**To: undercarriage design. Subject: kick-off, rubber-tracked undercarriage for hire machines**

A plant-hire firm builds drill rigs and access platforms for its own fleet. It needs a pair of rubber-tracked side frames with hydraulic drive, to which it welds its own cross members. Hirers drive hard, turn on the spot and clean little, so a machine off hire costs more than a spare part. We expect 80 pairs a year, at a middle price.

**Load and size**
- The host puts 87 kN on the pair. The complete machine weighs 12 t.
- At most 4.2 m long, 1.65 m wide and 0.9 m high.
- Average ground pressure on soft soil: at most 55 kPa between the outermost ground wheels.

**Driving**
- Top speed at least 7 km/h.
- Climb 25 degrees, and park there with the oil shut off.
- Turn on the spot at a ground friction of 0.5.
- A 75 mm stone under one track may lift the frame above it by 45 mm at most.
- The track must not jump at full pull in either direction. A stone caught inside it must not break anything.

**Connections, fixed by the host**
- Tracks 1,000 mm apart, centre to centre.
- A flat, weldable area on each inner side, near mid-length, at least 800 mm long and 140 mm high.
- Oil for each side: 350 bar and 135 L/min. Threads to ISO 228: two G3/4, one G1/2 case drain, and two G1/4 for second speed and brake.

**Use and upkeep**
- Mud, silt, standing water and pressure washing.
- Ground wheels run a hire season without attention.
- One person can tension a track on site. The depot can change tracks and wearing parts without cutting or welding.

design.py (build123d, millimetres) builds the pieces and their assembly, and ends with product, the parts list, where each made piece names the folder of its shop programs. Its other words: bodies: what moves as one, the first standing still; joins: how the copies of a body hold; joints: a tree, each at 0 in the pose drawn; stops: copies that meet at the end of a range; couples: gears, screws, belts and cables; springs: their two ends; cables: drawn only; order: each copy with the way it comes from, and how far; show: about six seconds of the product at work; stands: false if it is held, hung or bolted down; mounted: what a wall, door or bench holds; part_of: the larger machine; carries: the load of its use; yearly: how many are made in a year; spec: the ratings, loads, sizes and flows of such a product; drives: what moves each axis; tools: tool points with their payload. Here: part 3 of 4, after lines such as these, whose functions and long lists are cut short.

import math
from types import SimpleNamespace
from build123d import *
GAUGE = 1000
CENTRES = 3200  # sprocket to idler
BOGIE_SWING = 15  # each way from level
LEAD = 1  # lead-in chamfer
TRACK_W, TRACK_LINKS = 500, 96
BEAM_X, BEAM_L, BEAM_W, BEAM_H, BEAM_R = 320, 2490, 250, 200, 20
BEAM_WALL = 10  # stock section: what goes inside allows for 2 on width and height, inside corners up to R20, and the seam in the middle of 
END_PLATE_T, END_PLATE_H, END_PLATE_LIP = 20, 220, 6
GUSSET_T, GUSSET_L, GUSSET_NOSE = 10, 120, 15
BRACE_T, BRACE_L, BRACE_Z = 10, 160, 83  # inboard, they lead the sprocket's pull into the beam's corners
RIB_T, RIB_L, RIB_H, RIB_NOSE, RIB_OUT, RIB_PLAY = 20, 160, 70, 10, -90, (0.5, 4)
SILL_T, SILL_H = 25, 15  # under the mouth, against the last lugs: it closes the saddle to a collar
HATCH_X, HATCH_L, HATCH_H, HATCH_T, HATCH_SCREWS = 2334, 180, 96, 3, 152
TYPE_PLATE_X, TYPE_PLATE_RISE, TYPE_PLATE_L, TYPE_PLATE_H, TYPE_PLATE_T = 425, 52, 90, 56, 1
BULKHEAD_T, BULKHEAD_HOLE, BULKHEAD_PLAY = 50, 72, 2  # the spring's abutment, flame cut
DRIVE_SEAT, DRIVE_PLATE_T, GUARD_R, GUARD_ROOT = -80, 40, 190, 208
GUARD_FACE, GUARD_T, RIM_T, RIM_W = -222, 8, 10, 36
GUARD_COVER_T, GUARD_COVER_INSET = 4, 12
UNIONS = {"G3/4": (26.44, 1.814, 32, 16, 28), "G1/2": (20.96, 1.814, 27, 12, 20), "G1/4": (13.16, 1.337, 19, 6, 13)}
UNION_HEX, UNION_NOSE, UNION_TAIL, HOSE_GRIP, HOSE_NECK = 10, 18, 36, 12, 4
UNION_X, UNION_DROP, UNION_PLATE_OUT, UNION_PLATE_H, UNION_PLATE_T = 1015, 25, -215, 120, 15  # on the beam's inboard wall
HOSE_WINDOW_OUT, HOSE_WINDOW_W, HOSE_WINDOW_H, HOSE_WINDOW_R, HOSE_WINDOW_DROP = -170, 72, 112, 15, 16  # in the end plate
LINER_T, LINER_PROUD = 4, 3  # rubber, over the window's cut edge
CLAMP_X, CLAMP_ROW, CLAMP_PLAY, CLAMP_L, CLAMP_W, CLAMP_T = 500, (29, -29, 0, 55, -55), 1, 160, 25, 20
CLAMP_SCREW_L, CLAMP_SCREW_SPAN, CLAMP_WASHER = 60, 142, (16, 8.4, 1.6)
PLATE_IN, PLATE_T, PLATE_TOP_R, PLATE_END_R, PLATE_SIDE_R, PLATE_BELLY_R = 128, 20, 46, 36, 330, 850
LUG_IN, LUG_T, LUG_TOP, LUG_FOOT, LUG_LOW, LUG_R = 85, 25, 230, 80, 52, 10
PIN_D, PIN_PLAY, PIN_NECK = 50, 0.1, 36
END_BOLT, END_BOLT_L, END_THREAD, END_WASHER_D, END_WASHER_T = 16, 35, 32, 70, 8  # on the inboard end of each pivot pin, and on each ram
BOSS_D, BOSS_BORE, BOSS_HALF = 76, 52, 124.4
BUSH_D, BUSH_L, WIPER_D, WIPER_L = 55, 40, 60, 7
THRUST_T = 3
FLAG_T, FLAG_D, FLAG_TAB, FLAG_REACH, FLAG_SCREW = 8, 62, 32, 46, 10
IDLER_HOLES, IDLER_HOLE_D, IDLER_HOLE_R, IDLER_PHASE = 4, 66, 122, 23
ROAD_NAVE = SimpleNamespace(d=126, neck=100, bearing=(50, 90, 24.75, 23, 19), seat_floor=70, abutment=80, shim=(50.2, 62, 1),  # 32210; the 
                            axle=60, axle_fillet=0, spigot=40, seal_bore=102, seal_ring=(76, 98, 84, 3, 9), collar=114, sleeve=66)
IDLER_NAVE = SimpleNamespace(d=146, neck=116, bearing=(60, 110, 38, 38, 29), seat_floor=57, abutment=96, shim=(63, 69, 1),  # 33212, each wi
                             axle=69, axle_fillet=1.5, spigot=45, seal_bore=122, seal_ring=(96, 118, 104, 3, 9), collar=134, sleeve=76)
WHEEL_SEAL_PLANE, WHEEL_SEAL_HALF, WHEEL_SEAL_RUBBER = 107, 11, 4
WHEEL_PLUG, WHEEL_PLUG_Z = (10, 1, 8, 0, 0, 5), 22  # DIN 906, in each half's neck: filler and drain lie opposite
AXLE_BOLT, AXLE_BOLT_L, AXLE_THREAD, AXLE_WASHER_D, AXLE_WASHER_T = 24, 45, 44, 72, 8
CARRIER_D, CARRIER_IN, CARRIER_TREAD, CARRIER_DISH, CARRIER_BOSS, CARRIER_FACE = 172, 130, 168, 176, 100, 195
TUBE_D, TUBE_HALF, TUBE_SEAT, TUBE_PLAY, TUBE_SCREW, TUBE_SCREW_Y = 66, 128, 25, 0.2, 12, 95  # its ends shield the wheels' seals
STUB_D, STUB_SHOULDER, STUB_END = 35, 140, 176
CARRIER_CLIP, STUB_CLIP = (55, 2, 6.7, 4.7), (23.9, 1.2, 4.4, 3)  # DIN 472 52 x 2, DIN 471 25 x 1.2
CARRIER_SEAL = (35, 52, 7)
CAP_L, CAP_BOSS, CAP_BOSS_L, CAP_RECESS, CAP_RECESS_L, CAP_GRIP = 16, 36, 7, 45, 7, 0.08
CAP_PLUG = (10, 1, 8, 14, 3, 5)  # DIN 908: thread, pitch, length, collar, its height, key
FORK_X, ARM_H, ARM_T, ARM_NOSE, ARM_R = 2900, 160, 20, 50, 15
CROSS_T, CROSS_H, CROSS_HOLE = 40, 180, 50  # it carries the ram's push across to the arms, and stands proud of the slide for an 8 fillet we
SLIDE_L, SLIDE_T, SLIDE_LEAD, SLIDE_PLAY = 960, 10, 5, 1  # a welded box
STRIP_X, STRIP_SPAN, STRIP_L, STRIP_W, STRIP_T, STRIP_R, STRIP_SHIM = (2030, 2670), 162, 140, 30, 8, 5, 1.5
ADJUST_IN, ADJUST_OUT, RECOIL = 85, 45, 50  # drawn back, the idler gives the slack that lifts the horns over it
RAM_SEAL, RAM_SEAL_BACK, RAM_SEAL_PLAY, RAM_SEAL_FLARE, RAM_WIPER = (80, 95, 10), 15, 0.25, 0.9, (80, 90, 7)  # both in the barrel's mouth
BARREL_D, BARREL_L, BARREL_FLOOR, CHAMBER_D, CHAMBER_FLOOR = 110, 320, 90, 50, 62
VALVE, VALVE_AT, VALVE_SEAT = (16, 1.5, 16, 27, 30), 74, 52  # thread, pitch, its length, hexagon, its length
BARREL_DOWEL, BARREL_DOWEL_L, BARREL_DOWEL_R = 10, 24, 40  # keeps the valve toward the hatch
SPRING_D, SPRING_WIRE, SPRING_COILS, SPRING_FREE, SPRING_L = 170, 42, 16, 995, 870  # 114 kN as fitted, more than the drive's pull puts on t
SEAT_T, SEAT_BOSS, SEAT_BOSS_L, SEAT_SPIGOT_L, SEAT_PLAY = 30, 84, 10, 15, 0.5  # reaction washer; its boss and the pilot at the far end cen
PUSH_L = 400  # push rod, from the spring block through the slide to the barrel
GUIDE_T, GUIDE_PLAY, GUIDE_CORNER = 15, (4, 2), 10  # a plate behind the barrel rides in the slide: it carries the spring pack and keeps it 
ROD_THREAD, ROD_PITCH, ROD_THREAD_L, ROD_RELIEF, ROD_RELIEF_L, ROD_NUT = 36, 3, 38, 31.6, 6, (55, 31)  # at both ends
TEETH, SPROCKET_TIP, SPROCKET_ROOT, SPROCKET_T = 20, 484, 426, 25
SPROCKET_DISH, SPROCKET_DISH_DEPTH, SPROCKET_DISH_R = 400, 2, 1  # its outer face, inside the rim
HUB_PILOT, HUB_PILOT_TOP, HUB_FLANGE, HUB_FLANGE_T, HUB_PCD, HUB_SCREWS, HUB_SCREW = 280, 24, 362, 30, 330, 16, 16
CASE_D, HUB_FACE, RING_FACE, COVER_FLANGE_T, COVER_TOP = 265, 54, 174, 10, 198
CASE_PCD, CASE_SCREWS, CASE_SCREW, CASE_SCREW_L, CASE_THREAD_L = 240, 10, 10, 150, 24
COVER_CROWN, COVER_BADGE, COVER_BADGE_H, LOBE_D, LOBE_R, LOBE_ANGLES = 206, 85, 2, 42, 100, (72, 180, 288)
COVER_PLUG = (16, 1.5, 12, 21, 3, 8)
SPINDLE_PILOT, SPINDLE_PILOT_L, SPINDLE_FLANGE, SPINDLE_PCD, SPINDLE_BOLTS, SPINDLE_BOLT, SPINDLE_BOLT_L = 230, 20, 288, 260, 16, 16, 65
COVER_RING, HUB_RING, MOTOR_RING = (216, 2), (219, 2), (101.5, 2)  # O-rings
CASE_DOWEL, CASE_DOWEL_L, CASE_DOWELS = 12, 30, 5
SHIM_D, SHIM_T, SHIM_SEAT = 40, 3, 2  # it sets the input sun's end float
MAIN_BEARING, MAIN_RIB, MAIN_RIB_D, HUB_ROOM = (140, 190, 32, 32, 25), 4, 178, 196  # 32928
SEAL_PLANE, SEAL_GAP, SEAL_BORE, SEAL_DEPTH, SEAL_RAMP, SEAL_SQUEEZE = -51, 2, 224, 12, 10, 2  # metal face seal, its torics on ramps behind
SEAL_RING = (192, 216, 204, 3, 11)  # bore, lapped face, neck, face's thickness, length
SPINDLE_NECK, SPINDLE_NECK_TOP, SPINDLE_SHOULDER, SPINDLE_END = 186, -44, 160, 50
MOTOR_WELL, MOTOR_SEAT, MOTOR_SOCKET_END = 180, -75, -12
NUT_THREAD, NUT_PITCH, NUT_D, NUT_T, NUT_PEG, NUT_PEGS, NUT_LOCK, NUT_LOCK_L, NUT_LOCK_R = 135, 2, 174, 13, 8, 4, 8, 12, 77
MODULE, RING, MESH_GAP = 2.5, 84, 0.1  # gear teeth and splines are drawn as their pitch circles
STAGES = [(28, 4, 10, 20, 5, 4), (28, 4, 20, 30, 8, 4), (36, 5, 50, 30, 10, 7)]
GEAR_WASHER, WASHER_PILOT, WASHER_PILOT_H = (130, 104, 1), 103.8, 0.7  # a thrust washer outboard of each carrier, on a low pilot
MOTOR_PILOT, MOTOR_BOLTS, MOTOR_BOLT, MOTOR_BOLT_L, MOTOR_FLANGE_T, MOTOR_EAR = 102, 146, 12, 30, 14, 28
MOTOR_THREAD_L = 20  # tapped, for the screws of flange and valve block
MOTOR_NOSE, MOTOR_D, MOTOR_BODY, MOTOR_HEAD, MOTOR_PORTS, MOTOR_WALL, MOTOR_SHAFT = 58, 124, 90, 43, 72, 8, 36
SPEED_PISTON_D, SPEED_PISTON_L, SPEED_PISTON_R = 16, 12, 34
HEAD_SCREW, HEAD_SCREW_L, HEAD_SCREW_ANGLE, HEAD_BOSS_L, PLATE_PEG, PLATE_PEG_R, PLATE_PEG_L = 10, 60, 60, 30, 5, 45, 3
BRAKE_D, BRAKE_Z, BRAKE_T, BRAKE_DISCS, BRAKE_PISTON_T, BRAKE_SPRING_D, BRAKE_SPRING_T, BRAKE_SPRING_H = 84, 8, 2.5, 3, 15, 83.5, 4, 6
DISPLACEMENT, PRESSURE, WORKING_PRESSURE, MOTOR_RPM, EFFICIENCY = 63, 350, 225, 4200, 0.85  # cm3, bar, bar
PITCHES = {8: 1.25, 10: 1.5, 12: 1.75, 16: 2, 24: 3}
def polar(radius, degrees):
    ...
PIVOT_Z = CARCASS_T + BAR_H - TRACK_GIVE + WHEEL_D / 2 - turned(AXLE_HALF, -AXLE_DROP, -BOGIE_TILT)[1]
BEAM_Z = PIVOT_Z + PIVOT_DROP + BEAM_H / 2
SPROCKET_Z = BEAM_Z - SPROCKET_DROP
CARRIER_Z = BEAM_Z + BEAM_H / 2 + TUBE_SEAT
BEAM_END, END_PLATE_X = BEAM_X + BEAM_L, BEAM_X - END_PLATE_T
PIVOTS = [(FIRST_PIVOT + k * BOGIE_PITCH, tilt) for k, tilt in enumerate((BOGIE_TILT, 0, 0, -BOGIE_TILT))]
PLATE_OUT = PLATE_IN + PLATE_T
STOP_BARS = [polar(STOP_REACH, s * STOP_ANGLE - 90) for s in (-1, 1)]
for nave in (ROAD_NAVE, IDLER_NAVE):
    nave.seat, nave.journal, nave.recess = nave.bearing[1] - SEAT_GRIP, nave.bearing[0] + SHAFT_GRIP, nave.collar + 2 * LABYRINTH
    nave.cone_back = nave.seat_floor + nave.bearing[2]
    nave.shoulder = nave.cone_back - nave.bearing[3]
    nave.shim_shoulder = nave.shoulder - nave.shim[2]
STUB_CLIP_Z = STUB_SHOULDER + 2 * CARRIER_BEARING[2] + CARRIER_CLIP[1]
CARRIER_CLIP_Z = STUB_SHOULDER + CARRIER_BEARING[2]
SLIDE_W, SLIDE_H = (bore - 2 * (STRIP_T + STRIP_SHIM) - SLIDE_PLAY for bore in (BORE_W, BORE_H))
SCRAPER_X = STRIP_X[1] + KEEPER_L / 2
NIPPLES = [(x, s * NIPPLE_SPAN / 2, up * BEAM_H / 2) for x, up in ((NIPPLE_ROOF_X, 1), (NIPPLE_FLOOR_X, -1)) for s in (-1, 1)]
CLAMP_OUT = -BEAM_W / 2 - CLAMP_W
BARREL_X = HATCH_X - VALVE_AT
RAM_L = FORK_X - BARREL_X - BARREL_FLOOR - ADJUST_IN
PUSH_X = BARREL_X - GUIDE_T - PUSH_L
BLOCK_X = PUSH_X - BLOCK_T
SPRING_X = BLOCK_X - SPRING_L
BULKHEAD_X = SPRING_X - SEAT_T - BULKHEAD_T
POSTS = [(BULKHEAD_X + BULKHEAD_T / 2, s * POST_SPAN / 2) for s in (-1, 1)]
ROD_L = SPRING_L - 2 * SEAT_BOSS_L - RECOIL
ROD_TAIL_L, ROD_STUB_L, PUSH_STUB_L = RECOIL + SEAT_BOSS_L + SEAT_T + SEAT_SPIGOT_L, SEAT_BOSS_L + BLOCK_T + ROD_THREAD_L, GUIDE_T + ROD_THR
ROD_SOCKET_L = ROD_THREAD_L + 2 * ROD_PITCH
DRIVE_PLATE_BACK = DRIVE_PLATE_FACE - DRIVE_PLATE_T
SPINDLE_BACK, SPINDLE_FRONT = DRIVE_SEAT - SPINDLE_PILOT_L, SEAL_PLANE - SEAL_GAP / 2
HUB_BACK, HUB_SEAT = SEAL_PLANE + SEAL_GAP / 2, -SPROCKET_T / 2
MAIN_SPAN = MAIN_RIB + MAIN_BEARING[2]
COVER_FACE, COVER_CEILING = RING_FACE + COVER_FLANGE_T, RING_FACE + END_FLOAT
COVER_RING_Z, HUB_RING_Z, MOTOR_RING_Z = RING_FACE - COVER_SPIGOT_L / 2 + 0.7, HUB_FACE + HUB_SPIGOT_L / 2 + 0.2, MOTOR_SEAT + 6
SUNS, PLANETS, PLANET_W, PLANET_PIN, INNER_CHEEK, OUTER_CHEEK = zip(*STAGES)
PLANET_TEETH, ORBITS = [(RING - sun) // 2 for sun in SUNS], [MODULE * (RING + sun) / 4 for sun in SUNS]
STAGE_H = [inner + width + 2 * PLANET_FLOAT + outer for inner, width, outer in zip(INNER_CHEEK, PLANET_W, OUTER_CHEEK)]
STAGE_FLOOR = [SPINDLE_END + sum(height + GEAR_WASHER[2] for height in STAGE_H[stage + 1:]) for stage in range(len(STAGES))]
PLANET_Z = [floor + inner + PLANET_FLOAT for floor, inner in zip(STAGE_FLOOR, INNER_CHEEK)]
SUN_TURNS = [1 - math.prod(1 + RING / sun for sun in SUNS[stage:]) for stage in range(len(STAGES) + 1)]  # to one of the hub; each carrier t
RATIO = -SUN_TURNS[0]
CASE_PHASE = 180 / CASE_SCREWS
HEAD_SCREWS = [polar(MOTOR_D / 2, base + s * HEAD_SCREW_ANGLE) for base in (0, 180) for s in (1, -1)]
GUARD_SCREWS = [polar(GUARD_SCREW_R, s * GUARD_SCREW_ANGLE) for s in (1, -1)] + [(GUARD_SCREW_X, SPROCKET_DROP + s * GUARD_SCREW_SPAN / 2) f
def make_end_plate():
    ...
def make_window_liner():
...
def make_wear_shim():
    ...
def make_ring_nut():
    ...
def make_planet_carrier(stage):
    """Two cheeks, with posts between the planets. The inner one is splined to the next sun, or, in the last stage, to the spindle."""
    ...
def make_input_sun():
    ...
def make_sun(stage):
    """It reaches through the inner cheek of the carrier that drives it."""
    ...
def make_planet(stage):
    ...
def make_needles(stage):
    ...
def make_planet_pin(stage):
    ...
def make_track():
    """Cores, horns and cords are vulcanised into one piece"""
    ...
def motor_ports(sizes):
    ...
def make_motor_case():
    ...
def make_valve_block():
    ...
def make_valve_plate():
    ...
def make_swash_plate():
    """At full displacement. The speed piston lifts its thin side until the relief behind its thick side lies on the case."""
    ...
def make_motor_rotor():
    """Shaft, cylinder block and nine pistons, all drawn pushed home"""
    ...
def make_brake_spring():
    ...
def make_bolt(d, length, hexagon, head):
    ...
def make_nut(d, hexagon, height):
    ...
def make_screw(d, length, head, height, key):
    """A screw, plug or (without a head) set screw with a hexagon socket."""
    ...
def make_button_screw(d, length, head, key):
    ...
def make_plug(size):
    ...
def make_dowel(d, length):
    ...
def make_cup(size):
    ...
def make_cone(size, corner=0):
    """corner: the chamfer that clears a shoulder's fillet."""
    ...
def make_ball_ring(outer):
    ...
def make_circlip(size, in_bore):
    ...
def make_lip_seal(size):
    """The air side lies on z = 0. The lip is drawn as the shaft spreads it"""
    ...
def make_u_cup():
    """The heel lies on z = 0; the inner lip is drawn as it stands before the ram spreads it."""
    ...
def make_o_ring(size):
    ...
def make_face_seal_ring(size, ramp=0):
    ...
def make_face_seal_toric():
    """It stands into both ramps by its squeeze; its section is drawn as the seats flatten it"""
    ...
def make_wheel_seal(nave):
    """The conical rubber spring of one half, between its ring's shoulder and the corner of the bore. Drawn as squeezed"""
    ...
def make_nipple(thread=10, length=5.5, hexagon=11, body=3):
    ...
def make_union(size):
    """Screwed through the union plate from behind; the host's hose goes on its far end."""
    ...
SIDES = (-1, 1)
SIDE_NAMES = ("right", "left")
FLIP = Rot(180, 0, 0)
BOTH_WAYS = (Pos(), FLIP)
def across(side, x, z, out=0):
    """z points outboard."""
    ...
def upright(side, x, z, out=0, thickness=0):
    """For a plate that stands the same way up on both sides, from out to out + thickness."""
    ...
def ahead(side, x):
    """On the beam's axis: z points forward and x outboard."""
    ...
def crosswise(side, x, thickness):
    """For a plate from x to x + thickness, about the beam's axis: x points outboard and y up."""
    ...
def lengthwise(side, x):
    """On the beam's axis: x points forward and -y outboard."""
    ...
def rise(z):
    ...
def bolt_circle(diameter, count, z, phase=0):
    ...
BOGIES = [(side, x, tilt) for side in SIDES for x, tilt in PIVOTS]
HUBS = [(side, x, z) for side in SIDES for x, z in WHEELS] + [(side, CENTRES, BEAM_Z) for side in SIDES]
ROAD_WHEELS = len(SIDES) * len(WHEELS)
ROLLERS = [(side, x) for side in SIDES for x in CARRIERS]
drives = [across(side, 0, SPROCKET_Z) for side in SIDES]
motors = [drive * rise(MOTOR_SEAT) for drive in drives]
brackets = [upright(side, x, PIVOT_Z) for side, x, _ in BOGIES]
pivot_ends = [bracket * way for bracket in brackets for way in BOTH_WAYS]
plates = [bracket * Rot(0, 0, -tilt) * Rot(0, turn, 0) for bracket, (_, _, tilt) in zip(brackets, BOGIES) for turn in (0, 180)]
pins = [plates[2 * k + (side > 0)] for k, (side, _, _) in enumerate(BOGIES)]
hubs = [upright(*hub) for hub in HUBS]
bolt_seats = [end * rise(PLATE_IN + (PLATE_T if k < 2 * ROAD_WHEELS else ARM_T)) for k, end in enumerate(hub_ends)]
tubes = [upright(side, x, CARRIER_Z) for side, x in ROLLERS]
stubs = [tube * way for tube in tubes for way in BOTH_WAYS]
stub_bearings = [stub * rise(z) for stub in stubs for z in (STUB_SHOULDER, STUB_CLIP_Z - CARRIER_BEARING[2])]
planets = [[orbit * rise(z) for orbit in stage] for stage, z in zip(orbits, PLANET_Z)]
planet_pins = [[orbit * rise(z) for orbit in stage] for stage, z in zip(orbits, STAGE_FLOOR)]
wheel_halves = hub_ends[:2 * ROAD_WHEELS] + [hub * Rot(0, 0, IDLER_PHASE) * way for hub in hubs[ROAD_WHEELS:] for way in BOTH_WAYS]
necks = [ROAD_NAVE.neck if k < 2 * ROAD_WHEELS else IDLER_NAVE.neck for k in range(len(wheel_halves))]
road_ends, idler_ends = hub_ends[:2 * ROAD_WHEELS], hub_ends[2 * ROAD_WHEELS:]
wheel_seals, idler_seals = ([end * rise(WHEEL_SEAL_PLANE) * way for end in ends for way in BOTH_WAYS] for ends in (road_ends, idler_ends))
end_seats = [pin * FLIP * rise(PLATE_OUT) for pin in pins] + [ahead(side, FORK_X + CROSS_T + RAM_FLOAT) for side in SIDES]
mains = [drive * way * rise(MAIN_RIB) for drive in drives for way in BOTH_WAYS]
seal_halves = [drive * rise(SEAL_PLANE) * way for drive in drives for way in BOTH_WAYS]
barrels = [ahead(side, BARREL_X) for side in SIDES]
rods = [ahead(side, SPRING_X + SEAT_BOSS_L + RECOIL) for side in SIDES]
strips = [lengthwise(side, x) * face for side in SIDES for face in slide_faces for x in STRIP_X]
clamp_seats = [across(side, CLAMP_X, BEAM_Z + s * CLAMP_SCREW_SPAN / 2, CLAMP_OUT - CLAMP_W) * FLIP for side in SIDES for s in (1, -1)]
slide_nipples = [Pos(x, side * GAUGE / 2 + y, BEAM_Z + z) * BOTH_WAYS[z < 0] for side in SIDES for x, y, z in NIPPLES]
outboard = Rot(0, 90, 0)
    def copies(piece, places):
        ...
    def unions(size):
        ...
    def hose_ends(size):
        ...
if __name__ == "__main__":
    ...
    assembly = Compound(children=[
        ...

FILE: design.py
        *copies(make_end_plate(), [crosswise(s, END_PLATE_X, END_PLATE_T) for s in SIDES]),  # End plate
        *copies(make_gusset(), [rise((BEAM_H + GUSSET_T) / 2) * lengthwise(s, BEAM_X) for s in SIDES]),  # Gusset
        *copies(make_root_gusset(), [rise(k * (BEAM_H - BEAM_WALL) / 2) * lengthwise(s, END_PLATE_X) for s in SIDES for k in (1, -1)]),  # Root gusset
        *copies(make_brace(), [rise(k * BRACE_Z) * lengthwise(s, BEAM_X) for s in SIDES for k in (1, -1)]),  # Brace
        drives[0] * rise(DRIVE_PLATE_BACK) * make_drive_plate(),  # Drive plate-1
        drives[1] * rise(DRIVE_PLATE_BACK) * make_left_drive_plate(),  # Left drive plate-1
        *copies(make_guard_shell(), [upright(s, 0, SPROCKET_Z, GUARD_FACE + RIM_T, DRIVE_PLATE_BACK - GUARD_FACE - RIM_T) for s in SIDES]),  # Guard shell
        *copies(make_guard_rim(), [upright(s, 0, SPROCKET_Z, GUARD_FACE, RIM_T) for s in SIDES]),  # Guard rim
        *copies(make_guard_cover(), [upright(s, 0, SPROCKET_Z, GUARD_FACE - GUARD_COVER_T, GUARD_COVER_T) for s in SIDES]),  # Guard cover
        *copies(make_button_screw(8, 12, 14, 5), [across(s, x, SPROCKET_Z + z, GUARD_FACE - GUARD_COVER_T) * FLIP for s in SIDES for x, z in GUARD_SCREWS]),  # Guard screw
        *copies(make_union_plate(), [rise(-UNION_DROP) * ahead(s, UNION_X) for s in SIDES]),  # Union plate
        *copies(make_window_liner(), [Pos(0, s * HOSE_WINDOW_OUT, -HOSE_WINDOW_DROP) * ahead(s, END_PLATE_X + END_PLATE_T / 2) for s in SIDES]),  # Window liner
        *copies(make_hose_clamp(), [ahead(s, CLAMP_X) * Pos(CLAMP_OUT, 0) * Rot(0, 0, turn) for s in SIDES for turn in (0, 180)]),  # Hose clamp
        *copies(make_washer(*CLAMP_WASHER), clamp_seats),  # Clamp washer
        *copies(make_screw(8, CLAMP_SCREW_L, 13, 8, 6), [seat * rise(CLAMP_WASHER[2]) for seat in clamp_seats]),  # Clamp screw
        *copies(make_union("G3/4"), unions("G3/4")),  # Main union
        *copies(make_union("G1/2"), unions("G1/2")),  # Drain union
        *copies(make_union("G1/4"), unions("G1/4")),  # Pilot union
        *hose_ends("G3/4"),  # Main hose end
        *hose_ends("G1/2"),  # Drain hose end
        *hose_ends("G1/4"),  # Pilot hose end
        *copies(make_saddle(), [Pos(BEAM_END, s * GAUGE / 2, BEAM_Z) for s in SIDES]),  # Saddle
        *copies(make_sill(), [crosswise(s, PIVOTS[-1][0] + LUG_TOP / 2, SILL_T) for s in SIDES]),  # Sill
        *copies(make_hatch(), [across(s, HATCH_X, BEAM_Z, BEAM_W / 2) for s in SIDES]),  # Valve hatch
        *copies(make_button_screw(8, 12, 14, 5), [across(s, HATCH_X + k * HATCH_SCREWS / 2, BEAM_Z, BEAM_W / 2 + HATCH_T) for s in SIDES for k in (-1, 1)]),  # Hatch screw
        *copies(make_type_plate(), [across(s, TYPE_PLATE_X, BEAM_Z + TYPE_PLATE_RISE, BEAM_W / 2) for s in SIDES]),  # Type plate
        *copies(make_bulkhead(), [crosswise(s, BULKHEAD_X, BULKHEAD_T) for s in SIDES]),  # Bulkhead
        *copies(make_bulkhead_post(), [Pos(x, s * GAUGE / 2 + y, BEAM_Z) for s in SIDES for x, y in POSTS]),  # Bulkhead post
        *copies(make_lug(), [bracket * Rot(0, turn, 0) * rise(LUG_IN) for bracket in brackets for turn in (0, 180)]),  # Lug
        *copies(make_lug_web(), brackets),  # Lug web
        *copies(make_pivot_boss(), brackets),  # Pivot boss
        *copies(make_washer(BUSH_D, PIN_D, BUSH_L), [end * rise(BOSS_HALF - WIPER_L - BUSH_L) for end in pivot_ends]),  # Pivot bush
        *copies(make_lip_seal((PIN_D, WIPER_D, WIPER_L)), [end * rise(BOSS_HALF) * FLIP for end in pivot_ends]),  # Pivot seal
        *copies(make_thrust_washer(), [plate * rise(PLATE_IN - THRUST_T) for plate in plates]),  # Thrust washer
        *copies(make_bogie_plate(), [plate * rise(PLATE_OUT) * Rot(0, 180, 0) for plate in plates]),  # Bogie plate
        *copies(make_stop_bar(), [plate * Pos(*bar) for plate in plates[::2] for bar in STOP_BARS]),  # Stop bar
        *copies(make_pivot_pin(), pins),  # Pivot pin
        *copies(make_pin_flag(), [pin * rise(PLATE_OUT) for pin in pins]),  # Pin flag
        *copies(make_button_screw(FLAG_SCREW, 20, 17.5, 6), [pin * Pos(0, -FLAG_REACH, PLATE_OUT + FLAG_T) for pin in pins]),  # Flag screw
        *copies(make_nipple(), [pin * rise(PLATE_OUT + FLAG_T) for pin in pins] + slide_nipples),  # Grease nipple
        *copies(make_end_washer(), end_seats),  # End washer
        *copies(make_bolt(END_BOLT, END_BOLT_L, 24, 10), [seat * rise(END_WASHER_T) for seat in end_seats]),  # End bolt
        *copies(make_wheel_half(), wheel_halves[:2 * ROAD_WHEELS]),  # Wheel half
        *copies(make_idler_half(), wheel_halves[2 * ROAD_WHEELS:]),  # Idler half
        *copies(make_centring_ring(), hubs),  # Centring ring
        *copies(make_plug(WHEEL_PLUG), [half * Pos(0, neck / 2 - 0.5, WHEEL_PLUG_Z) * Rot(-90, 0, 0) for half, neck in zip(wheel_halves, necks)]),  # Wheel plug
        *copies(make_axle(), hubs[:ROAD_WHEELS]),  # Axle
        *copies(make_axle_shim(ROAD_NAVE), [hub * rise(ROAD_NAVE.shim_shoulder) for hub in hubs[:ROAD_WHEELS]]),  # Axle shim
        *copies(make_cup(ROAD_NAVE.bearing), [end * rise(ROAD_NAVE.seat_floor) for end in road_ends]),  # Wheel bearing cup
        *copies(make_cone(ROAD_NAVE.bearing), [end * rise(ROAD_NAVE.seat_floor) for end in road_ends]),  # Wheel bearing cone
        *copies(make_face_seal_ring(ROAD_NAVE.seal_ring), wheel_seals),  # Wheel seal ring
        *copies(make_wheel_seal(ROAD_NAVE), wheel_seals),  # Wheel seal
        *copies(make_collar(), road_ends),  # Collar
        *copies(make_idler_axle(), hubs[ROAD_WHEELS:]),  # Idler axle
        *copies(make_idler_shim(), [hub * rise(IDLER_NAVE.shim_shoulder) for hub in hubs[ROAD_WHEELS:]]),  # Idler shim

        *copies(make_cup(IDLER_NAVE.bearing), [end * rise(IDLER_NAVE.seat_floor) for end in idler_ends]),  # Idler bearing cup
        *copies(make_cone(IDLER_NAVE.bearing, IDLER_NAVE.axle_fillet), [end * rise(IDLER_NAVE.seat_floor) for end in idler_ends]),  # Idler bearing cone
        *copies(make_face_seal_ring(IDLER_NAVE.seal_ring), idler_seals),  # Idler seal ring
        *copies(make_wheel_seal(IDLER_NAVE), idler_seals),  # Idler seal
        *copies(make_idler_collar(), idler_ends),  # Idler collar
        *copies(make_axle_washer(), bolt_seats),  # Axle washer
        *copies(make_bolt(AXLE_BOLT, AXLE_BOLT_L, 36, 15), [seat * rise(AXLE_WASHER_T) for seat in bolt_seats]),  # Axle bolt
        *copies(make_carrier_tube(), tubes),  # Carrier tube
        *copies(make_carrier_shaft(), tubes),  # Carrier shaft
        *copies(make_screw(TUBE_SCREW, 16, 0, 0, 6), [tube * Pos(0, STUB_D / 2 + 16, s * TUBE_SCREW_Y) * Rot(-90, 0, 0) for tube in tubes for s in (1, -1)]),  # Shaft screw
        *copies(make_carrier_wheel(), stubs),  # Carrier wheel
        *copies(make_lip_seal(CARRIER_SEAL), [stub * rise(CARRIER_IN + LEAD) for stub in stubs]),  # Carrier seal
        *copies(make_ball_ring(True), stub_bearings),  # Carrier bearing outer
        *copies(make_ball_ring(False), stub_bearings),  # Carrier bearing inner
        *copies(make_bearing_spacer(), [stub * rise(CARRIER_CLIP_Z) for stub in stubs]),  # Bearing spacer
        *copies(make_circlip(CARRIER_CLIP, True), [stub * rise(CARRIER_CLIP_Z) for stub in stubs]),  # Carrier circlip
        *copies(make_circlip(STUB_CLIP, False), [stub * rise(STUB_CLIP_Z) for stub in stubs]),  # Shaft circlip
        *copies(make_carrier_cap(), [stub * rise(STUB_CLIP_Z) for stub in stubs]),  # Carrier cap
        *copies(make_plug(CAP_PLUG), [stub * rise(STUB_CLIP_Z + CAP_L + CAP_BOSS_L) for stub in stubs]),  # Cap plug
        *copies(make_fork_arm(), [across(s, CENTRES, BEAM_Z) * way * rise(PLATE_IN) for s in SIDES for way in BOTH_WAYS]),  # Fork arm
        *copies(make_cross_plate(), [ahead(s, FORK_X) for s in SIDES]),  # Cross plate
        *copies(make_slide_side(), [across(s, FORK_X, BEAM_Z) * way * rise(SLIDE_W / 2 - SLIDE_T) for s in SIDES for way in BOTH_WAYS]),  # Slide side
        *copies(make_slide_top(), [lengthwise(s, FORK_X) * way * rise(SLIDE_H / 2 - SLIDE_T) for s in SIDES for way in BOTH_WAYS]),  # Slide top
        *copies(make_strip_keeper(), strips),  # Strip keeper
        *copies(make_strip_shim(), strips),  # Strip shim
        *copies(make_guide_strip(), [strip * rise(STRIP_SHIM) for strip in strips]),  # Guide strip
        *copies(make_scraper(), [ahead(s, SCRAPER_X) for s in SIDES]),  # Scraper
        *copies(make_ram(), [ahead(s, FORK_X - RAM_L) for s in SIDES]),  # Ram
        *copies(make_barrel(), barrels),  # Barrel
        *copies(make_u_cup(), [barrel * rise(BARREL_L - RAM_SEAL_BACK) * FLIP for barrel in barrels]),  # Ram seal
        *copies(make_lip_seal(RAM_WIPER), [barrel * rise(BARREL_L) * FLIP for barrel in barrels]),  # Ram wiper
        *copies(make_nipple(VALVE[0], *VALVE[2:]), [barrel * rise(VALVE_AT) * outboard * rise(VALVE_SEAT) for barrel in barrels]),  # Grease valve
        *copies(make_dowel(BARREL_DOWEL, BARREL_DOWEL_L), [barrel * Pos(-BARREL_DOWEL_R, 0, -BARREL_DOWEL_L / 2) for barrel in barrels]),  # Barrel dowel
        *copies(make_guide_plate(), [barrel * rise(-GUIDE_T) for barrel in barrels]),  # Guide plate
        *copies(make_push_rod(), [ahead(s, PUSH_X) for s in SIDES]),  # Push rod
        *copies(make_spring_block(), [ahead(s, BLOCK_X) for s in SIDES]),  # Spring block
        *copies(make_spring_pilot(), [ahead(s, BLOCK_X - SEAT_BOSS_L) for s in SIDES]),  # Spring pilot
        *copies(make_tie_rod(), rods),  # Tie rod
        *copies(make_recoil_spring(), [ahead(s, SPRING_X) for s in SIDES]),  # Recoil spring
        *copies(make_reaction_washer(), [ahead(s, SPRING_X - SEAT_T) for s in SIDES]),  # Reaction washer
        *copies(make_nut(ROD_THREAD, *ROD_NUT), [rod * rise(-ROD_TAIL_L) * FLIP for rod in rods]),  # Rod nut
        *copies(make_spindle(), drives),  # Spindle
        *copies(make_bolt(SPINDLE_BOLT, SPINDLE_BOLT_L, 24, 10), [d * place * FLIP for d in drives for place in bolt_circle(SPINDLE_PCD, SPINDLE_BOLTS, DRIVE_PLATE_BACK)]),  # Spindle bolt
        *copies(make_face_seal_ring(SEAL_RING, SEAL_RAMP), seal_halves[::2]),  # Face seal ring
        *copies(make_face_seal_ring(SEAL_RING, SEAL_RAMP), seal_halves[1::2]),  # Standing seal ring
        *copies(make_face_seal_toric(), seal_halves),  # Face seal toric
        *copies(make_cup(MAIN_BEARING), mains),  # Main bearing cup
        *copies(make_cone(MAIN_BEARING), mains),  # Main bearing cone
        *copies(make_ring_nut(), [d * rise(MAIN_SPAN) for d in drives]),  # Ring nut
        *copies(make_screw(NUT_LOCK, NUT_LOCK_L, 0, 0, 4), [d * Pos(NUT_LOCK_R, 0, MAIN_SPAN + NUT_LOCK_L) for d in drives]),  # Nut lock screw
        *copies(make_hub(), drives),  # Hub
        *copies(make_dowel(CASE_DOWEL, CASE_DOWEL_L), [d * place for d in drives for place in bolt_circle(CASE_PCD, CASE_DOWELS, HUB_FACE - CASE_DOWEL_L / 2)]),  # Ring dowel
        *copies(make_ring_gear(), drives),  # Ring gear
        *copies(make_input_sun(), drives),  # Input sun
        *copies(make_planet_carrier(0), drives),  # Floating carrier
        *copies(make_planet(0), planets[0]),  # First planet
        *copies(make_needles(0), planets[0]),  # First needle cage
        *copies(make_planet_pin(0), planet_pins[0]),  # First planet pin
        *copies(make_sun(1), [d * rise(PLANET_Z[1]) for d in drives]),  # Second sun
        *copies(make_planet_carrier(1), drives),  # Middle carrier
        *copies(make_planet(1), planets[1]),  # Second planet
        *copies(make_needles(1), planets[1]),  # Second needle cage
        *copies(make_planet_pin(1), planet_pins[1]),  # Second planet pin
        *copies(make_sun(2), [d * rise(PLANET_Z[2]) for d in drives]),  # Third sun
        *copies(make_planet_carrier(2), drives),  # Fixed carrier
        *copies(make_planet(2), planets[2]),  # Third planet
        *copies(make_needles(2), planets[2]),  # Third needle cage
        *copies(make_planet_pin(2), planet_pins[2]),  # Third planet pin
        *copies(make_washer(*GEAR_WASHER), [d * rise(floor + height) for d in drives for floor, height in zip(STAGE_FLOOR, STAGE_H)]),  # Gear washer
        *copies(make_gear_cover(), drives),  # Gear cover
        *copies(make_wear_shim(), [d * rise(COVER_CEILING + SHIM_SEAT - SHIM_T) for d in drives]),  # Wear shim
        *copies(make_o_ring(COVER_RING), [d * rise(COVER_RING_Z) for d in drives]),  # Cover ring
        *copies(make_o_ring(HUB_RING), [d * rise(HUB_RING_Z) for d in drives]),  # Hub ring
        *copies(make_o_ring(MOTOR_RING), [d * rise(MOTOR_RING_Z) for d in drives]),  # Motor ring
        *copies(make_screw(CASE_SCREW, CASE_SCREW_L, 16, 10, 8), [d * place for d in drives for place in bolt_circle(CASE_PCD, CASE_SCREWS, COVER_FACE, CASE_PHASE)]),  # Cover screw
        *copies(make_plug(COVER_PLUG), [d * Pos(*polar(LOBE_R, angle), COVER_TOP) for d in drives for angle in LOBE_ANGLES[:2]]),  # Oil plug
        *copies(make_sprocket(), drives),  # Sprocket
        *copies(make_bolt(HUB_SCREW, 50, 24, 10), [d * place for d in drives for place in bolt_circle(HUB_PCD, HUB_SCREWS, SPROCKET_T / 2 - SPROCKET_DISH_DEPTH)]),  # Sprocket screw
        *copies(make_motor_case(), motors),  # Motor case
        *copies(make_motor_rotor(), motors),  # Motor rotor
        *copies(make_valve_block(), motors),  # Valve block
        *copies(make_screw(HEAD_SCREW, HEAD_SCREW_L, 16, 10, 8), [m * Pos(x, y, -MOTOR_BODY - MOTOR_HEAD) * FLIP for m in motors for x, y in HEAD_SCREWS]),  # Valve block screw
        *copies(make_valve_plate(), [m * rise(-MOTOR_BODY) for m in motors]),  # Valve plate
        *copies(make_swash_plate(), [m * rise(-MOTOR_WALL) for m in motors]),  # Swash plate
        *copies(make_dowel(SPEED_PISTON_D, SPEED_PISTON_L), [m * Pos(-SPEED_PISTON_R, 0, -MOTOR_WALL) for m in motors]),  # Speed piston
        *copies(make_washer(BRAKE_D - 4, MOTOR_SHAFT, BRAKE_T), [m * rise(BRAKE_Z + 2 * k * BRAKE_T) for m in motors for k in range(BRAKE_DISCS)]),  # Brake disc
        *copies(make_washer(BRAKE_D, MOTOR_SHAFT + 10, BRAKE_T), [m * rise(BRAKE_Z + (2 * k + 1) * BRAKE_T) for m in motors for k in range(BRAKE_DISCS)]),  # Brake plate
        *copies(make_washer(BRAKE_D, MOTOR_SHAFT + 1, BRAKE_PISTON_T), [m * rise(BRAKE_Z + 2 * BRAKE_DISCS * BRAKE_T) for m in motors]),  # Brake piston
        *copies(make_brake_spring(), [m * rise(BRAKE_Z + 2 * BRAKE_DISCS * BRAKE_T + BRAKE_PISTON_T) for m in motors]),  # Brake spring
        *copies(make_screw(MOTOR_BOLT, MOTOR_BOLT_L, 18, 12, 10), [m * place * FLIP for m in motors for place in bolt_circle(MOTOR_BOLTS, 2, -MOTOR_FLANGE_T, 90)]),  # Motor screw
        *copies(make_track(), [upright(s, 0, 0) for s in SIDES]),  # Track
    ])


YELLOW = "#e9c41a paint"
S355, C45, CRMO, GEAR_STEEL, BEARING_STEEL = "structural steel S355", "steel C45", "alloy steel 42CrMo4", "case-hardening steel 16MnCr5", "bearing steel 100Cr6"
DRIVE = f"two-speed hydraulic travel motor with planetary gearbox {RATIO:.1f}:1, 16 kN m, {DISPLACEMENT} cm3, {PRESSURE} bar, with spring brake and counterbalance valve"
FACE_SEAL, IDLER_SEAL = (f"mechanical face seal, type DF, {nave.seal_ring[0]} x {nave.seal_bore} x {2 * WHEEL_SEAL_HALF}" for nave in (ROAD_NAVE, IDLER_NAVE))
RUBBER = "rubber NBR"


def made(name, material, finish=YELLOW, **more):
    return {name: {"folder": name.lower().replace(" ", "_"), "material": material, "finish": finish, **more}}


def bought(name, sold_as, material=None, finish=None, grams=None, **more):
    told = {"material": material, "finish": finish, "grams": grams}
    return {name: {"bought": sold_as, **{word: value for word, value in told.items() if value}, **more}}


def in_drive(material, finish, grams, **more):
    """Parts of the bought travel drive, from their names and weights."""
    return {name: bought(name, DRIVE, material, finish, weight, **more)[name] for name, weight in grams.items()}


def thread(male, d, pitch, start, end, places=((0, 0),)):
    return [{"male": male, "d": d, "pitch": pitch, "from": [x, y, start], "to": [x, y, end]} for x, y in places]


def tapped_circle(d, diameter, count, start, end, phase=0):
    return thread(False, d, PITCHES[d], start, end, [polar(diameter / 2, phase + 360 * k / count) for k in range(count)])


def screw_thread(d, length):
    """As long as on an ISO 4762 screw."""
    return thread(True, d, PITCHES[d], min(0, 2 * d + 12 - length), -length)


def tail_threads(sizes):
    return [{"male": True, "d": size[0], "pitch": size[1], **{word: list(place.from_local_coords((0, 0, z))) for word, z in (("from", UNION_HEX), ("to", UNION_HEX + UNION_NOSE))}}
            for size, place in motor_ports(sizes)]


def hydraulic_line(name, size, union_grams, end_grams):
    d, pitch = UNIONS[size][:2]
    ends = thread(True, d, pitch, 0, -UNION_TAIL) + thread(True, d, pitch, UNION_HEX, UNION_HEX + UNION_NOSE)
    return (bought(f"{name} union", f"hydraulic bulkhead union {size}, 400 bar", "mild steel S235", "zinc steel", union_grams, threads=ends)
            | bought(f"{name} hose end", f"hydraulic hose fitting, {size} swivel nut with crimped ferrule, 400 bar", "mild steel S235", "zinc steel", end_grams, threads=thread(False, d, pitch, 0, HOSE_GRIP + 1)))


# Bolts and cap screws are of class 10.9. All screws, set screws and nuts, and the stubs of tie rods and push rods, are fitted with threadlocker.
PIECES = {name: entry for piece in [
    *[made(name, S355) for name in ("Beam", "End plate", "Gusset", "Brace", "Drive plate", "Left drive plate", "Guard shell", "Guard rim", "Guard cover", "Union plate", "Valve hatch",
                                    "Bulkhead", "Bulkhead post", "Lug", "Pivot boss", "Bogie plate", "Pin flag", "End washer", "Carrier tube", "Fork arm", "Cross plate", "Slide side", "Slide top",
                                    "Spring block", "Spring pilot", "Left beam", "Root rib", "Root gusset", "Sill", "Strip keeper", "Guide plate")],
    *[made(name, "mild steel S235") for name in ("Saddle", "Lug web")],
    made("Type plate", "aluminium 5052-H32", "aluminium"),
    *[made(name, "acetal (POM)", "black plastic") for name in ("Guide strip", "Hose clamp")],
    made("Strip shim", "stainless steel 304", "stainless steel"),
    made("Scraper", RUBBER, "black rubber"),
    made("Axle washer", "wear steel 450 HB", "zinc steel"),
    made("Thrust washer", "phosphor bronze", "bronze"),
    made("Pivot pin", CRMO),
    *[made(name, C45) for name in ("Stop bar", "Wheel half", "Collar", "Idler collar", "Carrier wheel", "Carrier cap", "Reaction washer", "Sprocket")],
    made("Idler half", "cast steel"),
    made("Centring ring", S355, "bright steel"),
    made("Bearing spacer", "steel DC01", "bright steel"),
    *[made(name, CRMO, "bright steel") for name in ("Axle", "Idler axle")],
    made("Carrier shaft", "hardened shaft steel", "ground steel"),
    made("Ram", C45, "chrome"),
    made("Barrel", C45, threads=thread(False, ROD_THREAD, ROD_PITCH, 0, ROD_SOCKET_L)),
    made("Push rod", C45, "zinc steel", threads=thread(False, ROD_THREAD, ROD_PITCH, 0, ROD_SOCKET_L) + thread(True, ROD_THREAD, ROD_PITCH, PUSH_L + GUIDE_T, PUSH_L + PUSH_STUB_L)),
    made("Tie rod", C45, "zinc steel", threads=thread(True, ROD_THREAD, ROD_PITCH, ROD_L + ROD_STUB_L - ROD_THREAD_L, ROD_L + ROD_STUB_L)
         + thread(True, ROD_THREAD, ROD_PITCH, -ROD_TAIL_L - ROD_RELIEF_L, -ROD_TAIL_L - ROD_THREAD_L)),
    made("Idler shim", "spring steel", "bright steel"),
    bought("Track", f"endless rubber track {TRACK_W} x 84 x {TRACK_LINKS}, forged cores, steel cords", "rubber NR", "black rubber", 560000),
    bought("Recoil spring", f"track recoil spring, wire {SPRING_WIRE}, outside {SPRING_D}, free length {SPRING_FREE}, {SPRING_COILS} active coils, ground ends, hot-coiled 51CrV4, shot peened, pre-set, "
           "phosphated and epoxy coated", "spring steel", "black paint", 76500),
    in_drive("ductile iron", YELLOW, {"Spindle": 18400}, threads=tapped_circle(SPINDLE_BOLT, SPINDLE_PCD, SPINDLE_BOLTS, DRIVE_SEAT, SPINDLE_FRONT)
             + tapped_circle(MOTOR_BOLT, MOTOR_BOLTS, 2, MOTOR_SEAT, MOTOR_SEAT + MOTOR_THREAD_L, 90) + thread(True, NUT_THREAD, NUT_PITCH, SPINDLE_END, MAIN_SPAN - NUT_PITCH)),
    in_drive("ductile iron", YELLOW, {"Hub": 31300}, threads=tapped_circle(HUB_SCREW, HUB_PCD, HUB_SCREWS, HUB_SEAT, HUB_SEAT - HUB_FLANGE_T)
             + tapped_circle(CASE_SCREW, CASE_PCD, CASE_SCREWS, HUB_FACE, HUB_FACE - CASE_THREAD_L, CASE_PHASE)),
    in_drive("ductile iron", YELLOW, {"Gear cover": 7500}, threads=thread(False, *COVER_PLUG[:2], COVER_TOP, COVER_CEILING + 2, [polar(LOBE_R, angle) for angle in LOBE_ANGLES[:2]])),
    in_drive(CRMO, YELLOW, {"Ring gear": 18000}),
    in_drive(CRMO, YELLOW, {"Cover screw": 106}, threads=screw_thread(CASE_SCREW, CASE_SCREW_L)),
    in_drive(CRMO, YELLOW, {"Oil plug": 24}, threads=thread(True, *COVER_PLUG[:2], 0, -COVER_PLUG[2])),
    in_drive(CRMO, "bright steel", {"Floating carrier": 2450, "Middle carrier": 3400, "Fixed carrier": 8150, "Ring dowel": 26}),
    in_drive(CRMO, "bright steel", {"Ring nut": 900}, threads=thread(False, NUT_THREAD, NUT_PITCH, 0, NUT_T) + tapped_circle(NUT_LOCK, 2 * NUT_LOCK_R, 1, NUT_T, 0)),
    *[in_drive(CRMO, "blackened steel", {name: grams}, threads=screw_thread(d, length))
      for name, grams, d, length in (("Nut lock screw", 4, NUT_LOCK, NUT_LOCK_L), ("Motor screw", 46, MOTOR_BOLT, MOTOR_BOLT_L), ("Valve block screw", 50, HEAD_SCREW, HEAD_SCREW_L))],
    in_drive(GEAR_STEEL, "ground steel", {"Input sun": 1090, "Second sun": 780, "Third sun": 3020, "First planet": 245, "Second planet": 400, "Third planet": 610}),
    in_drive(BEARING_STEEL, "ground steel", {"First planet pin": 49, "Second planet pin": 183, "Third planet pin": 377, "First needle cage": 24, "Second needle cage": 68, "Third needle cage": 170,
                                            "Main bearing cup": 850, "Main bearing cone": 1700}),
    in_drive("phosphor bronze", "bronze", {"Gear washer": 42, "Wear shim": 33, "Valve plate": 170}),
    in_drive("cast iron", "ground steel", {"Face seal ring": 340, "Standing seal ring": 340}),
    in_drive(RUBBER, "black rubber", {"Face seal toric": 70, "Cover ring": 3, "Hub ring": 3, "Motor ring": 1}),
    in_drive("ductile iron", "dark grey paint", {"Motor case": 5000}, threads=tail_threads(("G1/2", "G1/4"))
             + thread(False, HEAD_SCREW, PITCHES[HEAD_SCREW], -MOTOR_BODY, MOTOR_THREAD_L - MOTOR_BODY, HEAD_SCREWS)),
    in_drive("ductile iron", "dark grey paint", {"Valve block": 4300}, threads=tail_threads(("G3/4",))),
    in_drive(CRMO, "ground steel", {"Motor rotor": 3300, "Swash plate": 740, "Speed piston": 18}),
    in_drive("sintered bronze", "bronze", {"Brake disc": 80}),
    in_drive(C45, "ground steel", {"Brake plate": 75, "Brake piston": 525}),
    in_drive("spring steel", "blackened steel", {"Brake spring": 120}),
    hydraulic_line("Main", "G3/4", 190, 280), hydraulic_line("Drain", "G1/2", 120, 150), hydraulic_line("Pilot", "G1/4", 60, 60),
    *[bought(name, "taper roller bearing 32210, 50 x 90 x 24.75", BEARING_STEEL, "ground steel", grams) for name, grams in (("Wheel bearing cup", 201), ("Wheel bearing cone", 409))],
    *[bought(name, "taper roller bearing 33212, 60 x 110 x 38", BEARING_STEEL, "ground steel", grams) for name, grams in (("Idler bearing cup", 500), ("Idler bearing cone", 1050))],
    bought("Carrier bearing outer", "BEARING 6205"), bought("Carrier bearing inner", "BEARING 6205"),
    bought("Pivot bush", "wrapped bronze bush 50 x 55 x 40 with grease pockets", "phosphor bronze", "bronze", 135),
    bought("Wheel seal ring", FACE_SEAL, "cast iron", "ground steel", 105), bought("Wheel seal", FACE_SEAL, RUBBER, "black rubber", 18),
    bought("Idler seal ring", IDLER_SEAL, "cast iron", "ground steel", 130), bought("Idler seal", IDLER_SEAL, RUBBER, "black rubber", 22),
    bought("Window liner", f"edge guard strip {END_PLATE_T + 2 * LINER_PROUD} x {LINER_T}, nbr, cut to length", RUBBER, "black rubber", 45),
    bought("Pivot seal", "pin wiper seal 50 x 60 x 7, nbr", RUBBER, "black rubber", 14),
    bought("Carrier seal", "rotary shaft seal 35 x 52 x 7, type AS, nbr", RUBBER, "black rubber", 18),
    bought("Ram seal", "hydraulic rod seal 80 x 95 x 10, polyurethane u-cup with anti-extrusion ring, 700 bar", "TPU", "blue", 20),
    bought("Ram wiper", "rod wiper seal 80 x 90 x 7, metal cased, nbr", RUBBER, "black rubber", 22),
    bought("Carrier circlip", "bore circlip DIN 472 52 x 2, groove 55 x 2.15", "spring steel", "blackened spring steel", 9, flexible=True),
    bought("Shaft circlip", "shaft circlip DIN 471 25 x 1.2, groove 23.9 x 1.3", "spring steel", "blackened spring steel", 2, flexible=True),
    bought("Grease nipple", "grease nipple M10x1, DIN 71412 A, straight", "zinc steel", "zinc steel", 6, threads=thread(True, 10, 1, 0, -5.5)),
    bought("Grease valve", "track adjuster grease valve M16x1.5, hexagon 27, with sealing edge", "zinc steel", "zinc steel", 170, threads=thread(True, *VALVE[:2], 0, -VALVE[2])),
    bought("Cap plug", "screw plug DIN908 M10x1, steel, with captive seal", "mild steel S235", YELLOW, 7, threads=thread(True, *CAP_PLUG[:2], 0, -CAP_PLUG[2])),
    bought("Wheel plug", "taper screw plug DIN906 M10x1, steel, hexagon socket 5", "mild steel S235", YELLOW, 4, threads=thread(True, *WHEEL_PLUG[:2], 0, -WHEEL_PLUG[2])),
    bought("Rod nut", f"hexagon nut ISO 8673 M{ROD_THREAD}x{ROD_PITCH}, class 10", CRMO, "zinc steel", 385, threads=thread(False, ROD_THREAD, ROD_PITCH, 0, ROD_NUT[1])),
    bought("Axle shim", "shim ring DIN 988 50 x 62 x 1", "steel DC01", "bright steel", 8),
    bought("Axle bolt", f"ISO4017 M24x{AXLE_BOLT_L}", finish="zinc steel"), bought("End bolt", f"ISO4017 M{END_BOLT}x{END_BOLT_L}", finish=YELLOW),
    bought("Spindle bolt", f"ISO4017 M{SPINDLE_BOLT}x{SPINDLE_BOLT_L}"), bought("Sprocket screw", "ISO4017 M16x50", finish=YELLOW),
    bought("Guard screw", "ISO7380 M8x12", finish="zinc steel"), bought("Hatch screw", "ISO7380 M8x12", finish="zinc steel"), bought("Flag screw", "ISO7380 M10x20", finish=YELLOW),
    bought("Clamp screw", f"ISO4762 M8x{CLAMP_SCREW_L}", finish="zinc steel"), bought("Clamp washer", "ISO7089 M8", finish="zinc steel"),
    bought("Shaft screw", "ISO4026 M12x16"), bought("Barrel dowel", f"ISO2338 {BARREL_DOWEL}x{BARREL_DOWEL_L}"),
] for name, entry in piece.items()}

BEAMS = ["Beam-1", "Left beam-1"]
BODIES, JOINS, JOINTS, STOPS, COUPLES, SPRINGS, CABLES, DRIVES = {"frame": [*BEAMS]}, [], [], [], [], [], [], []
UP, DOWN, FRONT, REAR, ACROSS = [0, 0, 1], [0, 0, -1], [1, 0, 0], [-1, 0, 0], [0, 1, 0]
ENDS = ([0, -1, 0], [0, 1, 0])  # of a piece that stands the same way on both sides


def one(piece, k):
    return f"{piece}-{k + 1}"


def some(piece, k, each):
    """The copies that belong to station k, if each station has that many."""
    return [one(piece, k * each + n) for n in range(each)]


def put(copies, way, travel):
    return {"put": [copies] if isinstance(copies, str) else copies, "from": way, "travel": travel}


def opened(copies):
    """Rubber rings are stretched into their grooves."""
    return {"put": [copies] if isinstance(copies, str) else copies, "in_place": "opened"}


def join(kind, base, *others):
    JOINS.extend([other, base, kind] for other in others)


def hinge(name, on, copies, at, **more):
    BODIES[name] = copies
    JOINTS.append({"name": name, "type": "hinge", "on": on, "moves": name, "at": list(at), "axis": ACROSS, **more})


def axle_set(k, name, on, halves):
    """A road wheel or idler on its axle: the steps that build it, and the copies that don't turn."""
    side, x, z = HUBS[k]
    kind, own, pieces = ("Wheel", k, ("Axle", "Axle shim", "Collar")) if k < ROAD_WHEELS else ("Idler", k - ROAD_WHEELS, ("Idler axle", "Idler shim", "Idler collar"))
    axle, shim, plugs = one(pieces[0], own), one(pieces[1], own), some("Wheel plug", k, 2)
    cups, cones, collars = (some(piece, own, 2) for piece in (f"{kind} bearing cup", f"{kind} bearing cone", pieces[2]))
    standing, turning = ([[one(piece, 4 * own + 2 * end + half) for piece in (f"{kind} seal ring", f"{kind} seal")] for end in (0, 1)] for half in (0, 1))
    ring, (dx, dz) = one("Centring ring", k), polar(1, 90 + IDLER_PHASE * (k >= ROAD_WHEELS))
    hinge(name, on, [*halves, ring, *cups, *plugs, *turning[0], *turning[1]], (x, side * GAUGE / 2, z))
    join("weld", *halves)  # MAG, all round the bevel; the bearings' seats are finished afterwards
    COUPLES.append({"follows": name, "drive": f"{SIDE_NAMES[side > 0]} sprocket", "between": [halves[1], one("Sprocket", side > 0)], "belt": one("Track", side > 0)})
    steps = [{"put": halves[:1]}, put(ring, ENDS[1], 15), put(halves[1], ENDS[1], 15), put(axle, ENDS[0], 265), put(shim, ENDS[0], 100)]
    for n, way in enumerate(ENDS):
        join("press", halves[n], cups[n], turning[n][1])
        join("press", axle, cones[n], collars[n])
        join("press", collars[n], standing[n][1])
        steps += [put([cups[n], cones[n]], way, 100), put(turning[n], way, 55), put(standing[n], way, 45), put(collars[n], way, 60), put(plugs[n], [(-1) ** n * dx, 0, (-1) ** n * dz], 12)]
    return {"group": name, "steps": steps}, [axle, shim, *cones, *collars, *standing[0], *standing[1], *some("Axle washer", k, 2), *some("Axle bolt", k, 2)]


def bolt_axles(stations, end):
    return [put([one(piece, 2 * k + end) for k in stations], ENDS[end], travel) for piece, travel in (("Axle washer", 10), ("Axle bolt", 50))]


def weld_frame(n, out, inward):
    """The drive bracket and the bogies' brackets are welded and machined by themselves; a jig then holds them by those faces while they are welded to the beam."""
    end_plate, shell, rim, gusset, saddle, sill, unions = (one(piece, n) for piece in ("End plate", "Guard shell", "Guard rim", "Gusset", "Saddle", "Sill", "Union plate"))
    tubes, posts, braces, ribs, flanges = (some(piece, n, 2) for piece in ("Carrier tube", "Bulkhead post", "Brace", "Root rib", "Root gusset"))
    beam, drive_plate, bracket = BEAMS[n], one(("Drive plate", "Left drive plate")[n], 0), f"{SIDE_NAMES[n]} drive bracket"
    join("weld", beam, *ribs, end_plate, gusset, saddle, sill, unions, *tubes, *posts, *braces)  # MAG; all but the ribs from outside
    join("weld", end_plate, *ribs, shell, gusset, *braces, *flanges)
    join("weld", drive_plate, end_plate, shell, *flanges)
    join("weld", rim, shell, end_plate)
    join("weld", sill, saddle, *some("Lug", 4 * n + 3, 2))
    steps = [{"put": [beam]}, put(one("Bulkhead", n), REAR, BULKHEAD_X + BULKHEAD_T - BEAM_X + 10), put(posts, UP, BEAM_H + 10), put(ribs, REAR, RIB_L + 10), put(end_plate, REAR, END_PLATE_T + 10),
             {"group": bracket, "steps": [{"put": [drive_plate]}, put(shell, inward, 20), put(rim, inward, 20)]}, put(f"@{bracket}", REAR, 20), put(flanges[0], UP, 40), put(flanges[1], DOWN, 60),
             put(gusset, UP, 20), put(braces, inward, 20), put(unions, inward, 20), put(saddle, UP, BEAM_H), put(tubes, UP, 20)]
    for k in range(4 * n, 4 * n + 4):
        lugs, boss, web = some("Lug", k, 2), one("Pivot boss", k), one("Lug web", k)
        for lug in lugs:
            join("weld", lug, beam, boss, web)
        steps += [{"group": f"bracket {k + 1}", "steps": [{"put": [boss]}, put(lugs[0], ENDS[0], 40), put(lugs[1], ENDS[1], 40), put(web, DOWN, 110)]}, put(f"@bracket {k + 1}", DOWN, 20)]
    join("glue", beam, one("Type plate", n))
    join("glue", end_plate, one("Window liner", n))
    nipples = [one("Grease nipple", len(BOGIES) + n * len(NIPPLES) + k) for k in range(len(NIPPLES))]
    return steps + [put(sill, DOWN, 20), put(one("Type plate", n), out, 10), put(one("Window liner", n), FRONT, 30), put(nipples[:2], UP, 10), put(nipples[2:], DOWN, 10)]

def hang_bogie(k, out, inward):
    side, x, tilt = BOGIES[k]
    name, stations = f"{SIDE_NAMES[side > 0]} bogie {k % 4 + 1}", (2 * k, 2 * k + 1)
    plates, bars, washers, bushes, seals, lugs = (some(piece, k, 2) for piece in ("Bogie plate", "Stop bar", "Thrust washer", "Pivot bush", "Pivot seal", "Lug"))
    pin, flag, screw, nipple, keeper, bolt = (one(piece, k) for piece in ("Pivot pin", "Pin flag", "Flag screw", "Grease nipple", "End washer", "End bolt"))
    swing = [-BOGIE_SWING - tilt, BOGIE_SWING - tilt]
    hinge(name, "frame", [*plates, *bars, *washers, pin, flag, screw, nipple, keeper, bolt], (x, side * GAUGE / 2, PIVOT_Z), range=swing, holds_by="load")  # it follows the ground
    STOPS.extend({"joint": name, "at": end, "between": [bar, lugs[0]]} for bar, end in zip(bars, swing))
    join("weld", pin, flag)
    join("press", one("Pivot boss", k), *bushes, *seals)
    wheels = []
    for station in stations:
        halves = some("Wheel half", station, 2)
        group, fixed = axle_set(station, f"{SIDE_NAMES[side > 0]} wheel {station % 8 + 1}", name, halves)
        BODIES[name] += fixed
        wheels += [group, put("@" + group["group"], ENDS[1], 20)]
    bogie = [{"put": plates[:1]}, put(bars, ENDS[1], 20), *wheels, put(plates[1], ENDS[1], 45), *bolt_axles(stations, 0), *bolt_axles(stations, 1)]
    return [*[put(copy, way, 60) for pair in (bushes, seals) for copy, way in zip(pair, ENDS)], *[put(copy, way, 10) for copy, way in zip(washers, ENDS)],
            {"group": name, "steps": bogie}, put(f"@{name}", DOWN, 180),
            {"group": f"{name} pin", "steps": [{"put": [pin]}, put(flag, out, 15), put(nipple, out, 15)]}, put(f"@{name} pin", out, 310), put(screw, out, 25),
            put(keeper, inward, 10), put(bolt, inward, 40)]


def fit_carrier(k):
    """The bearings are pressed into each wheel by their outer rings; the wheel then slips on its shaft by hand."""
    side, x = ROLLERS[k]
    shaft = one("Carrier shaft", k)
    steps = [put(shaft, ENDS[0], 310), put(some("Shaft screw", k, 2), UP, 20)]
    for end, way in enumerate(ENDS):
        n = 2 * k + end
        name = f"{SIDE_NAMES[side > 0]} carrier wheel {n % 4 + 1}"
        wheel, seal, cap, oil, clip, shaft_clip = (one(piece, n) for piece in ("Carrier wheel", "Carrier seal", "Carrier cap", "Cap plug", "Carrier circlip", "Shaft circlip"))
        outer, inner = (some(piece, n, 2) for piece in ("Carrier bearing outer", "Carrier bearing inner"))
        hinge(name, "frame", [wheel, seal, cap, oil, clip, *outer], (x, side * GAUGE / 2 + way[1] * STUB_CLIP_Z, CARRIER_Z))
        COUPLES.append({"follows": name, "drive": f"{SIDE_NAMES[side > 0]} sprocket", "between": [wheel, one("Sprocket", side > 0)], "belt": one("Track", side > 0)})
        join("press", wheel, seal, cap, *outer)
        back = ENDS[1 - end]
        steps += [{"group": name, "steps": [{"put": [wheel]}, put(clip, back, 30), put([outer[0], inner[0]], back, 30), put(one("Bearing spacer", n), way, 45),
                                            put([outer[1], inner[1]], way, 45), put(seal, back, 15)]},
                  put(f"@{name}", way, 55), put(shaft_clip, way, 25), put(cap, way, 30), put(oil, way, 15)]
    return steps


def fit_idler(n, out, inward):
    side, word, station = SIDES[n], SIDE_NAMES[n], ROAD_WHEELS + n
    ram, barrel, seal, wiper, valve, dowel, cross, scraper = (one(piece, n) for piece in ("Ram", "Barrel", "Ram seal", "Ram wiper", "Grease valve", "Barrel dowel", "Cross plate", "Scraper"))
    guide, push, block, pilot, rod, spring, seat, nut = (one(piece, n) for piece in ("Guide plate", "Push rod", "Spring block", "Spring pilot", "Tie rod", "Recoil spring", "Reaction washer", "Rod nut"))
    keepers, shims, strips = (some(piece, n, 6 * len(STRIP_X)) for piece in ("Strip keeper", "Strip shim", "Guide strip"))
    arms, sides, tops = (some(piece, n, 2) for piece in ("Fork arm", "Slide side", "Slide top"))
    washer, bolt = (one(piece, len(BOGIES) + n) for piece in ("End washer", "End bolt"))
    recoil, adjuster, y = f"{word} recoil", f"{word} adjuster", side * GAUGE / 2
    BODIES[recoil] = [barrel, seal, wiper, valve, dowel, guide, push, block, pilot, rod, nut]
    JOINTS.append({"name": recoil, "type": "slide", "on": "frame", "moves": recoil, "at": [SPRING_X, y, BEAM_Z], "axis": FRONT, "range": [-RECOIL, 0]})
    # The track bounds the way out; without it, fork and ram pull out of the beam.
    JOINTS.append({"name": adjuster, "type": "slide", "on": recoil, "moves": adjuster, "at": [BARREL_X + BARREL_L, y, BEAM_Z], "axis": FRONT, "range": [-ADJUST_IN, ADJUST_OUT],
                   "holds_by": "load"})
    STOPS.extend({"joint": joint, "at": at, "between": pair} for joint, at, pair in [(recoil, 0, [nut, seat]), (recoil, -RECOIL, [rod, seat]), (adjuster, -ADJUST_IN, [ram, barrel])])
    SPRINGS.append({"copy": spring, "from": ["frame", [SPRING_X, y, BEAM_Z]], "to": [recoil, [BLOCK_X, y, BEAM_Z]]})
    idler, fixed = axle_set(station, f"{word} idler", adjuster, some("Idler half", n, 2))
    BODIES[adjuster] = [cross, *arms, *sides, *tops, *keepers, *shims, *strips, scraper, ram, washer, bolt, *fixed]
    join("weld", cross, *arms, *sides, *tops)
    join("press", barrel, wiper, dowel)
    slide, lining = [{"put": [cross]}, put(sides, REAR, 10)], [opened(scraper)]
    for plate, way, face in [(tops[0], (UP, DOWN)[n], slice(0, 4)), (tops[1], (DOWN, UP)[n], slice(4, 8)), (sides[0], out, slice(8, 10)), (sides[1], inward, slice(10, 12))]:
        join("weld", plate, *keepers[face], *tops * (plate in sides))
        slide += [put(plate, way, 15)] * (plate in tops) + [put(keepers[face], way, 10)]
        lining += [put(shims[face], way, 10), put(strips[face], way, 10)]
    pack = [{"put": [barrel]}, opened(seal), put(wiper, FRONT, 15), put(dowel, REAR, 15), put(guide, REAR, 15), put(push, REAR, PUSH_STUB_L + 5), put(block, REAR, 15), put(pilot, REAR, 15),
            put(rod, REAR, ROD_STUB_L + 5), put(spring, REAR, SPRING_L + ROD_TAIL_L), put(seat, REAR, ROD_TAIL_L), put(nut, REAR, ROD_THREAD_L + 5)]
    fork = [*slide, put(arms[0], out, 10), put(arms[1], inward, 10), *lining, put(ram, REAR, SLIDE_L + CROSS_T + 10), put(washer, FRONT, 10), put(bolt, FRONT, 40),
            put(f"@{word} spring pack", REAR, BARREL_X + BARREL_L - FORK_X + SLIDE_L + 10)]
    return [{"group": f"{word} spring pack", "steps": pack}, {"group": f"{word} fork", "steps": fork}, put(f"@{word} fork", FRONT, BEAM_END - BULKHEAD_X + 10),
            put(valve, out, 100), put(one("Valve hatch", n), out, 10), put(some("Hatch screw", n, 2), out, 15),
            idler, put(f"@{word} idler", FRONT, 280), *bolt_axles([station], 0), *bolt_axles([station], 1)]


def gear_stages(n, driven):
    """Suns, carriers and planets of one drive, from the hub back to the motor. Gives all their copies."""
    side, word, everything = SIDES[n], SIDE_NAMES[n], []
    y, on, washers = side * GAUGE / 2, "frame", some("Gear washer", n, len(STAGES))
    names = [("First", "Floating carrier", "Input sun", "motor"), ("Second", "Middle carrier", "Second sun", "first carrier"), ("Third", "Fixed carrier", "Third sun", "second carrier")]
    for stage, (ordinal, carrier, sun, shaft) in reversed(list(enumerate(names))):
        planets, cages, pins = (some(f"{ordinal} {piece}", n, PLANETS[stage]) for piece in ("planet", "needle cage", "planet pin"))
        spin = RING / PLANET_TEETH[stage] * (1 - SUN_TURNS[stage + 1])
        BODIES[on] += [one(carrier, n), washers[stage], *pins]
        for k, planet in enumerate(planets):
            name, (dx, dz) = f"{word} {ordinal.lower()} planet {k + 1}", polar(ORBITS[stage], -side * 360 * k / PLANETS[stage])
            hinge(name, on, [planet, cages[k]], (dx, y + side * (PLANET_Z[stage] + PLANET_W[stage] / 2), SPROCKET_Z + dz))
            COUPLES.append({"follows": name, "drive": driven, "ratio": spin, "between": [planet, one("Ring gear", n)], "unit": True})
        on = f"{word} {shaft}"
        hinge(on, "frame", [one(sun, n)], (0, y + side * PLANET_Z[stage], SPROCKET_Z))
        COUPLES.append({"follows": on, "drive": name, "ratio": SUN_TURNS[stage] / spin, "between": [one(sun, n), planet], "unit": True})
        everything += [one(carrier, n), one(sun, n), washers[stage], *planets, *cages, *pins]
    return everything


def hose_way(points):
    """It runs along x at each point, and in two equal arcs from one point to the next."""
    way = [["frame", points[0], FRONT]]
    for a, b in zip(points, points[1:]):
        chord = (Vector(b) - Vector(a)).normalized()
        way += [["frame", list((Vector(a) + Vector(b)) / 2), list(chord * 2 * chord.X - Vector(FRONT))], ["frame", b, FRONT]]
    return way
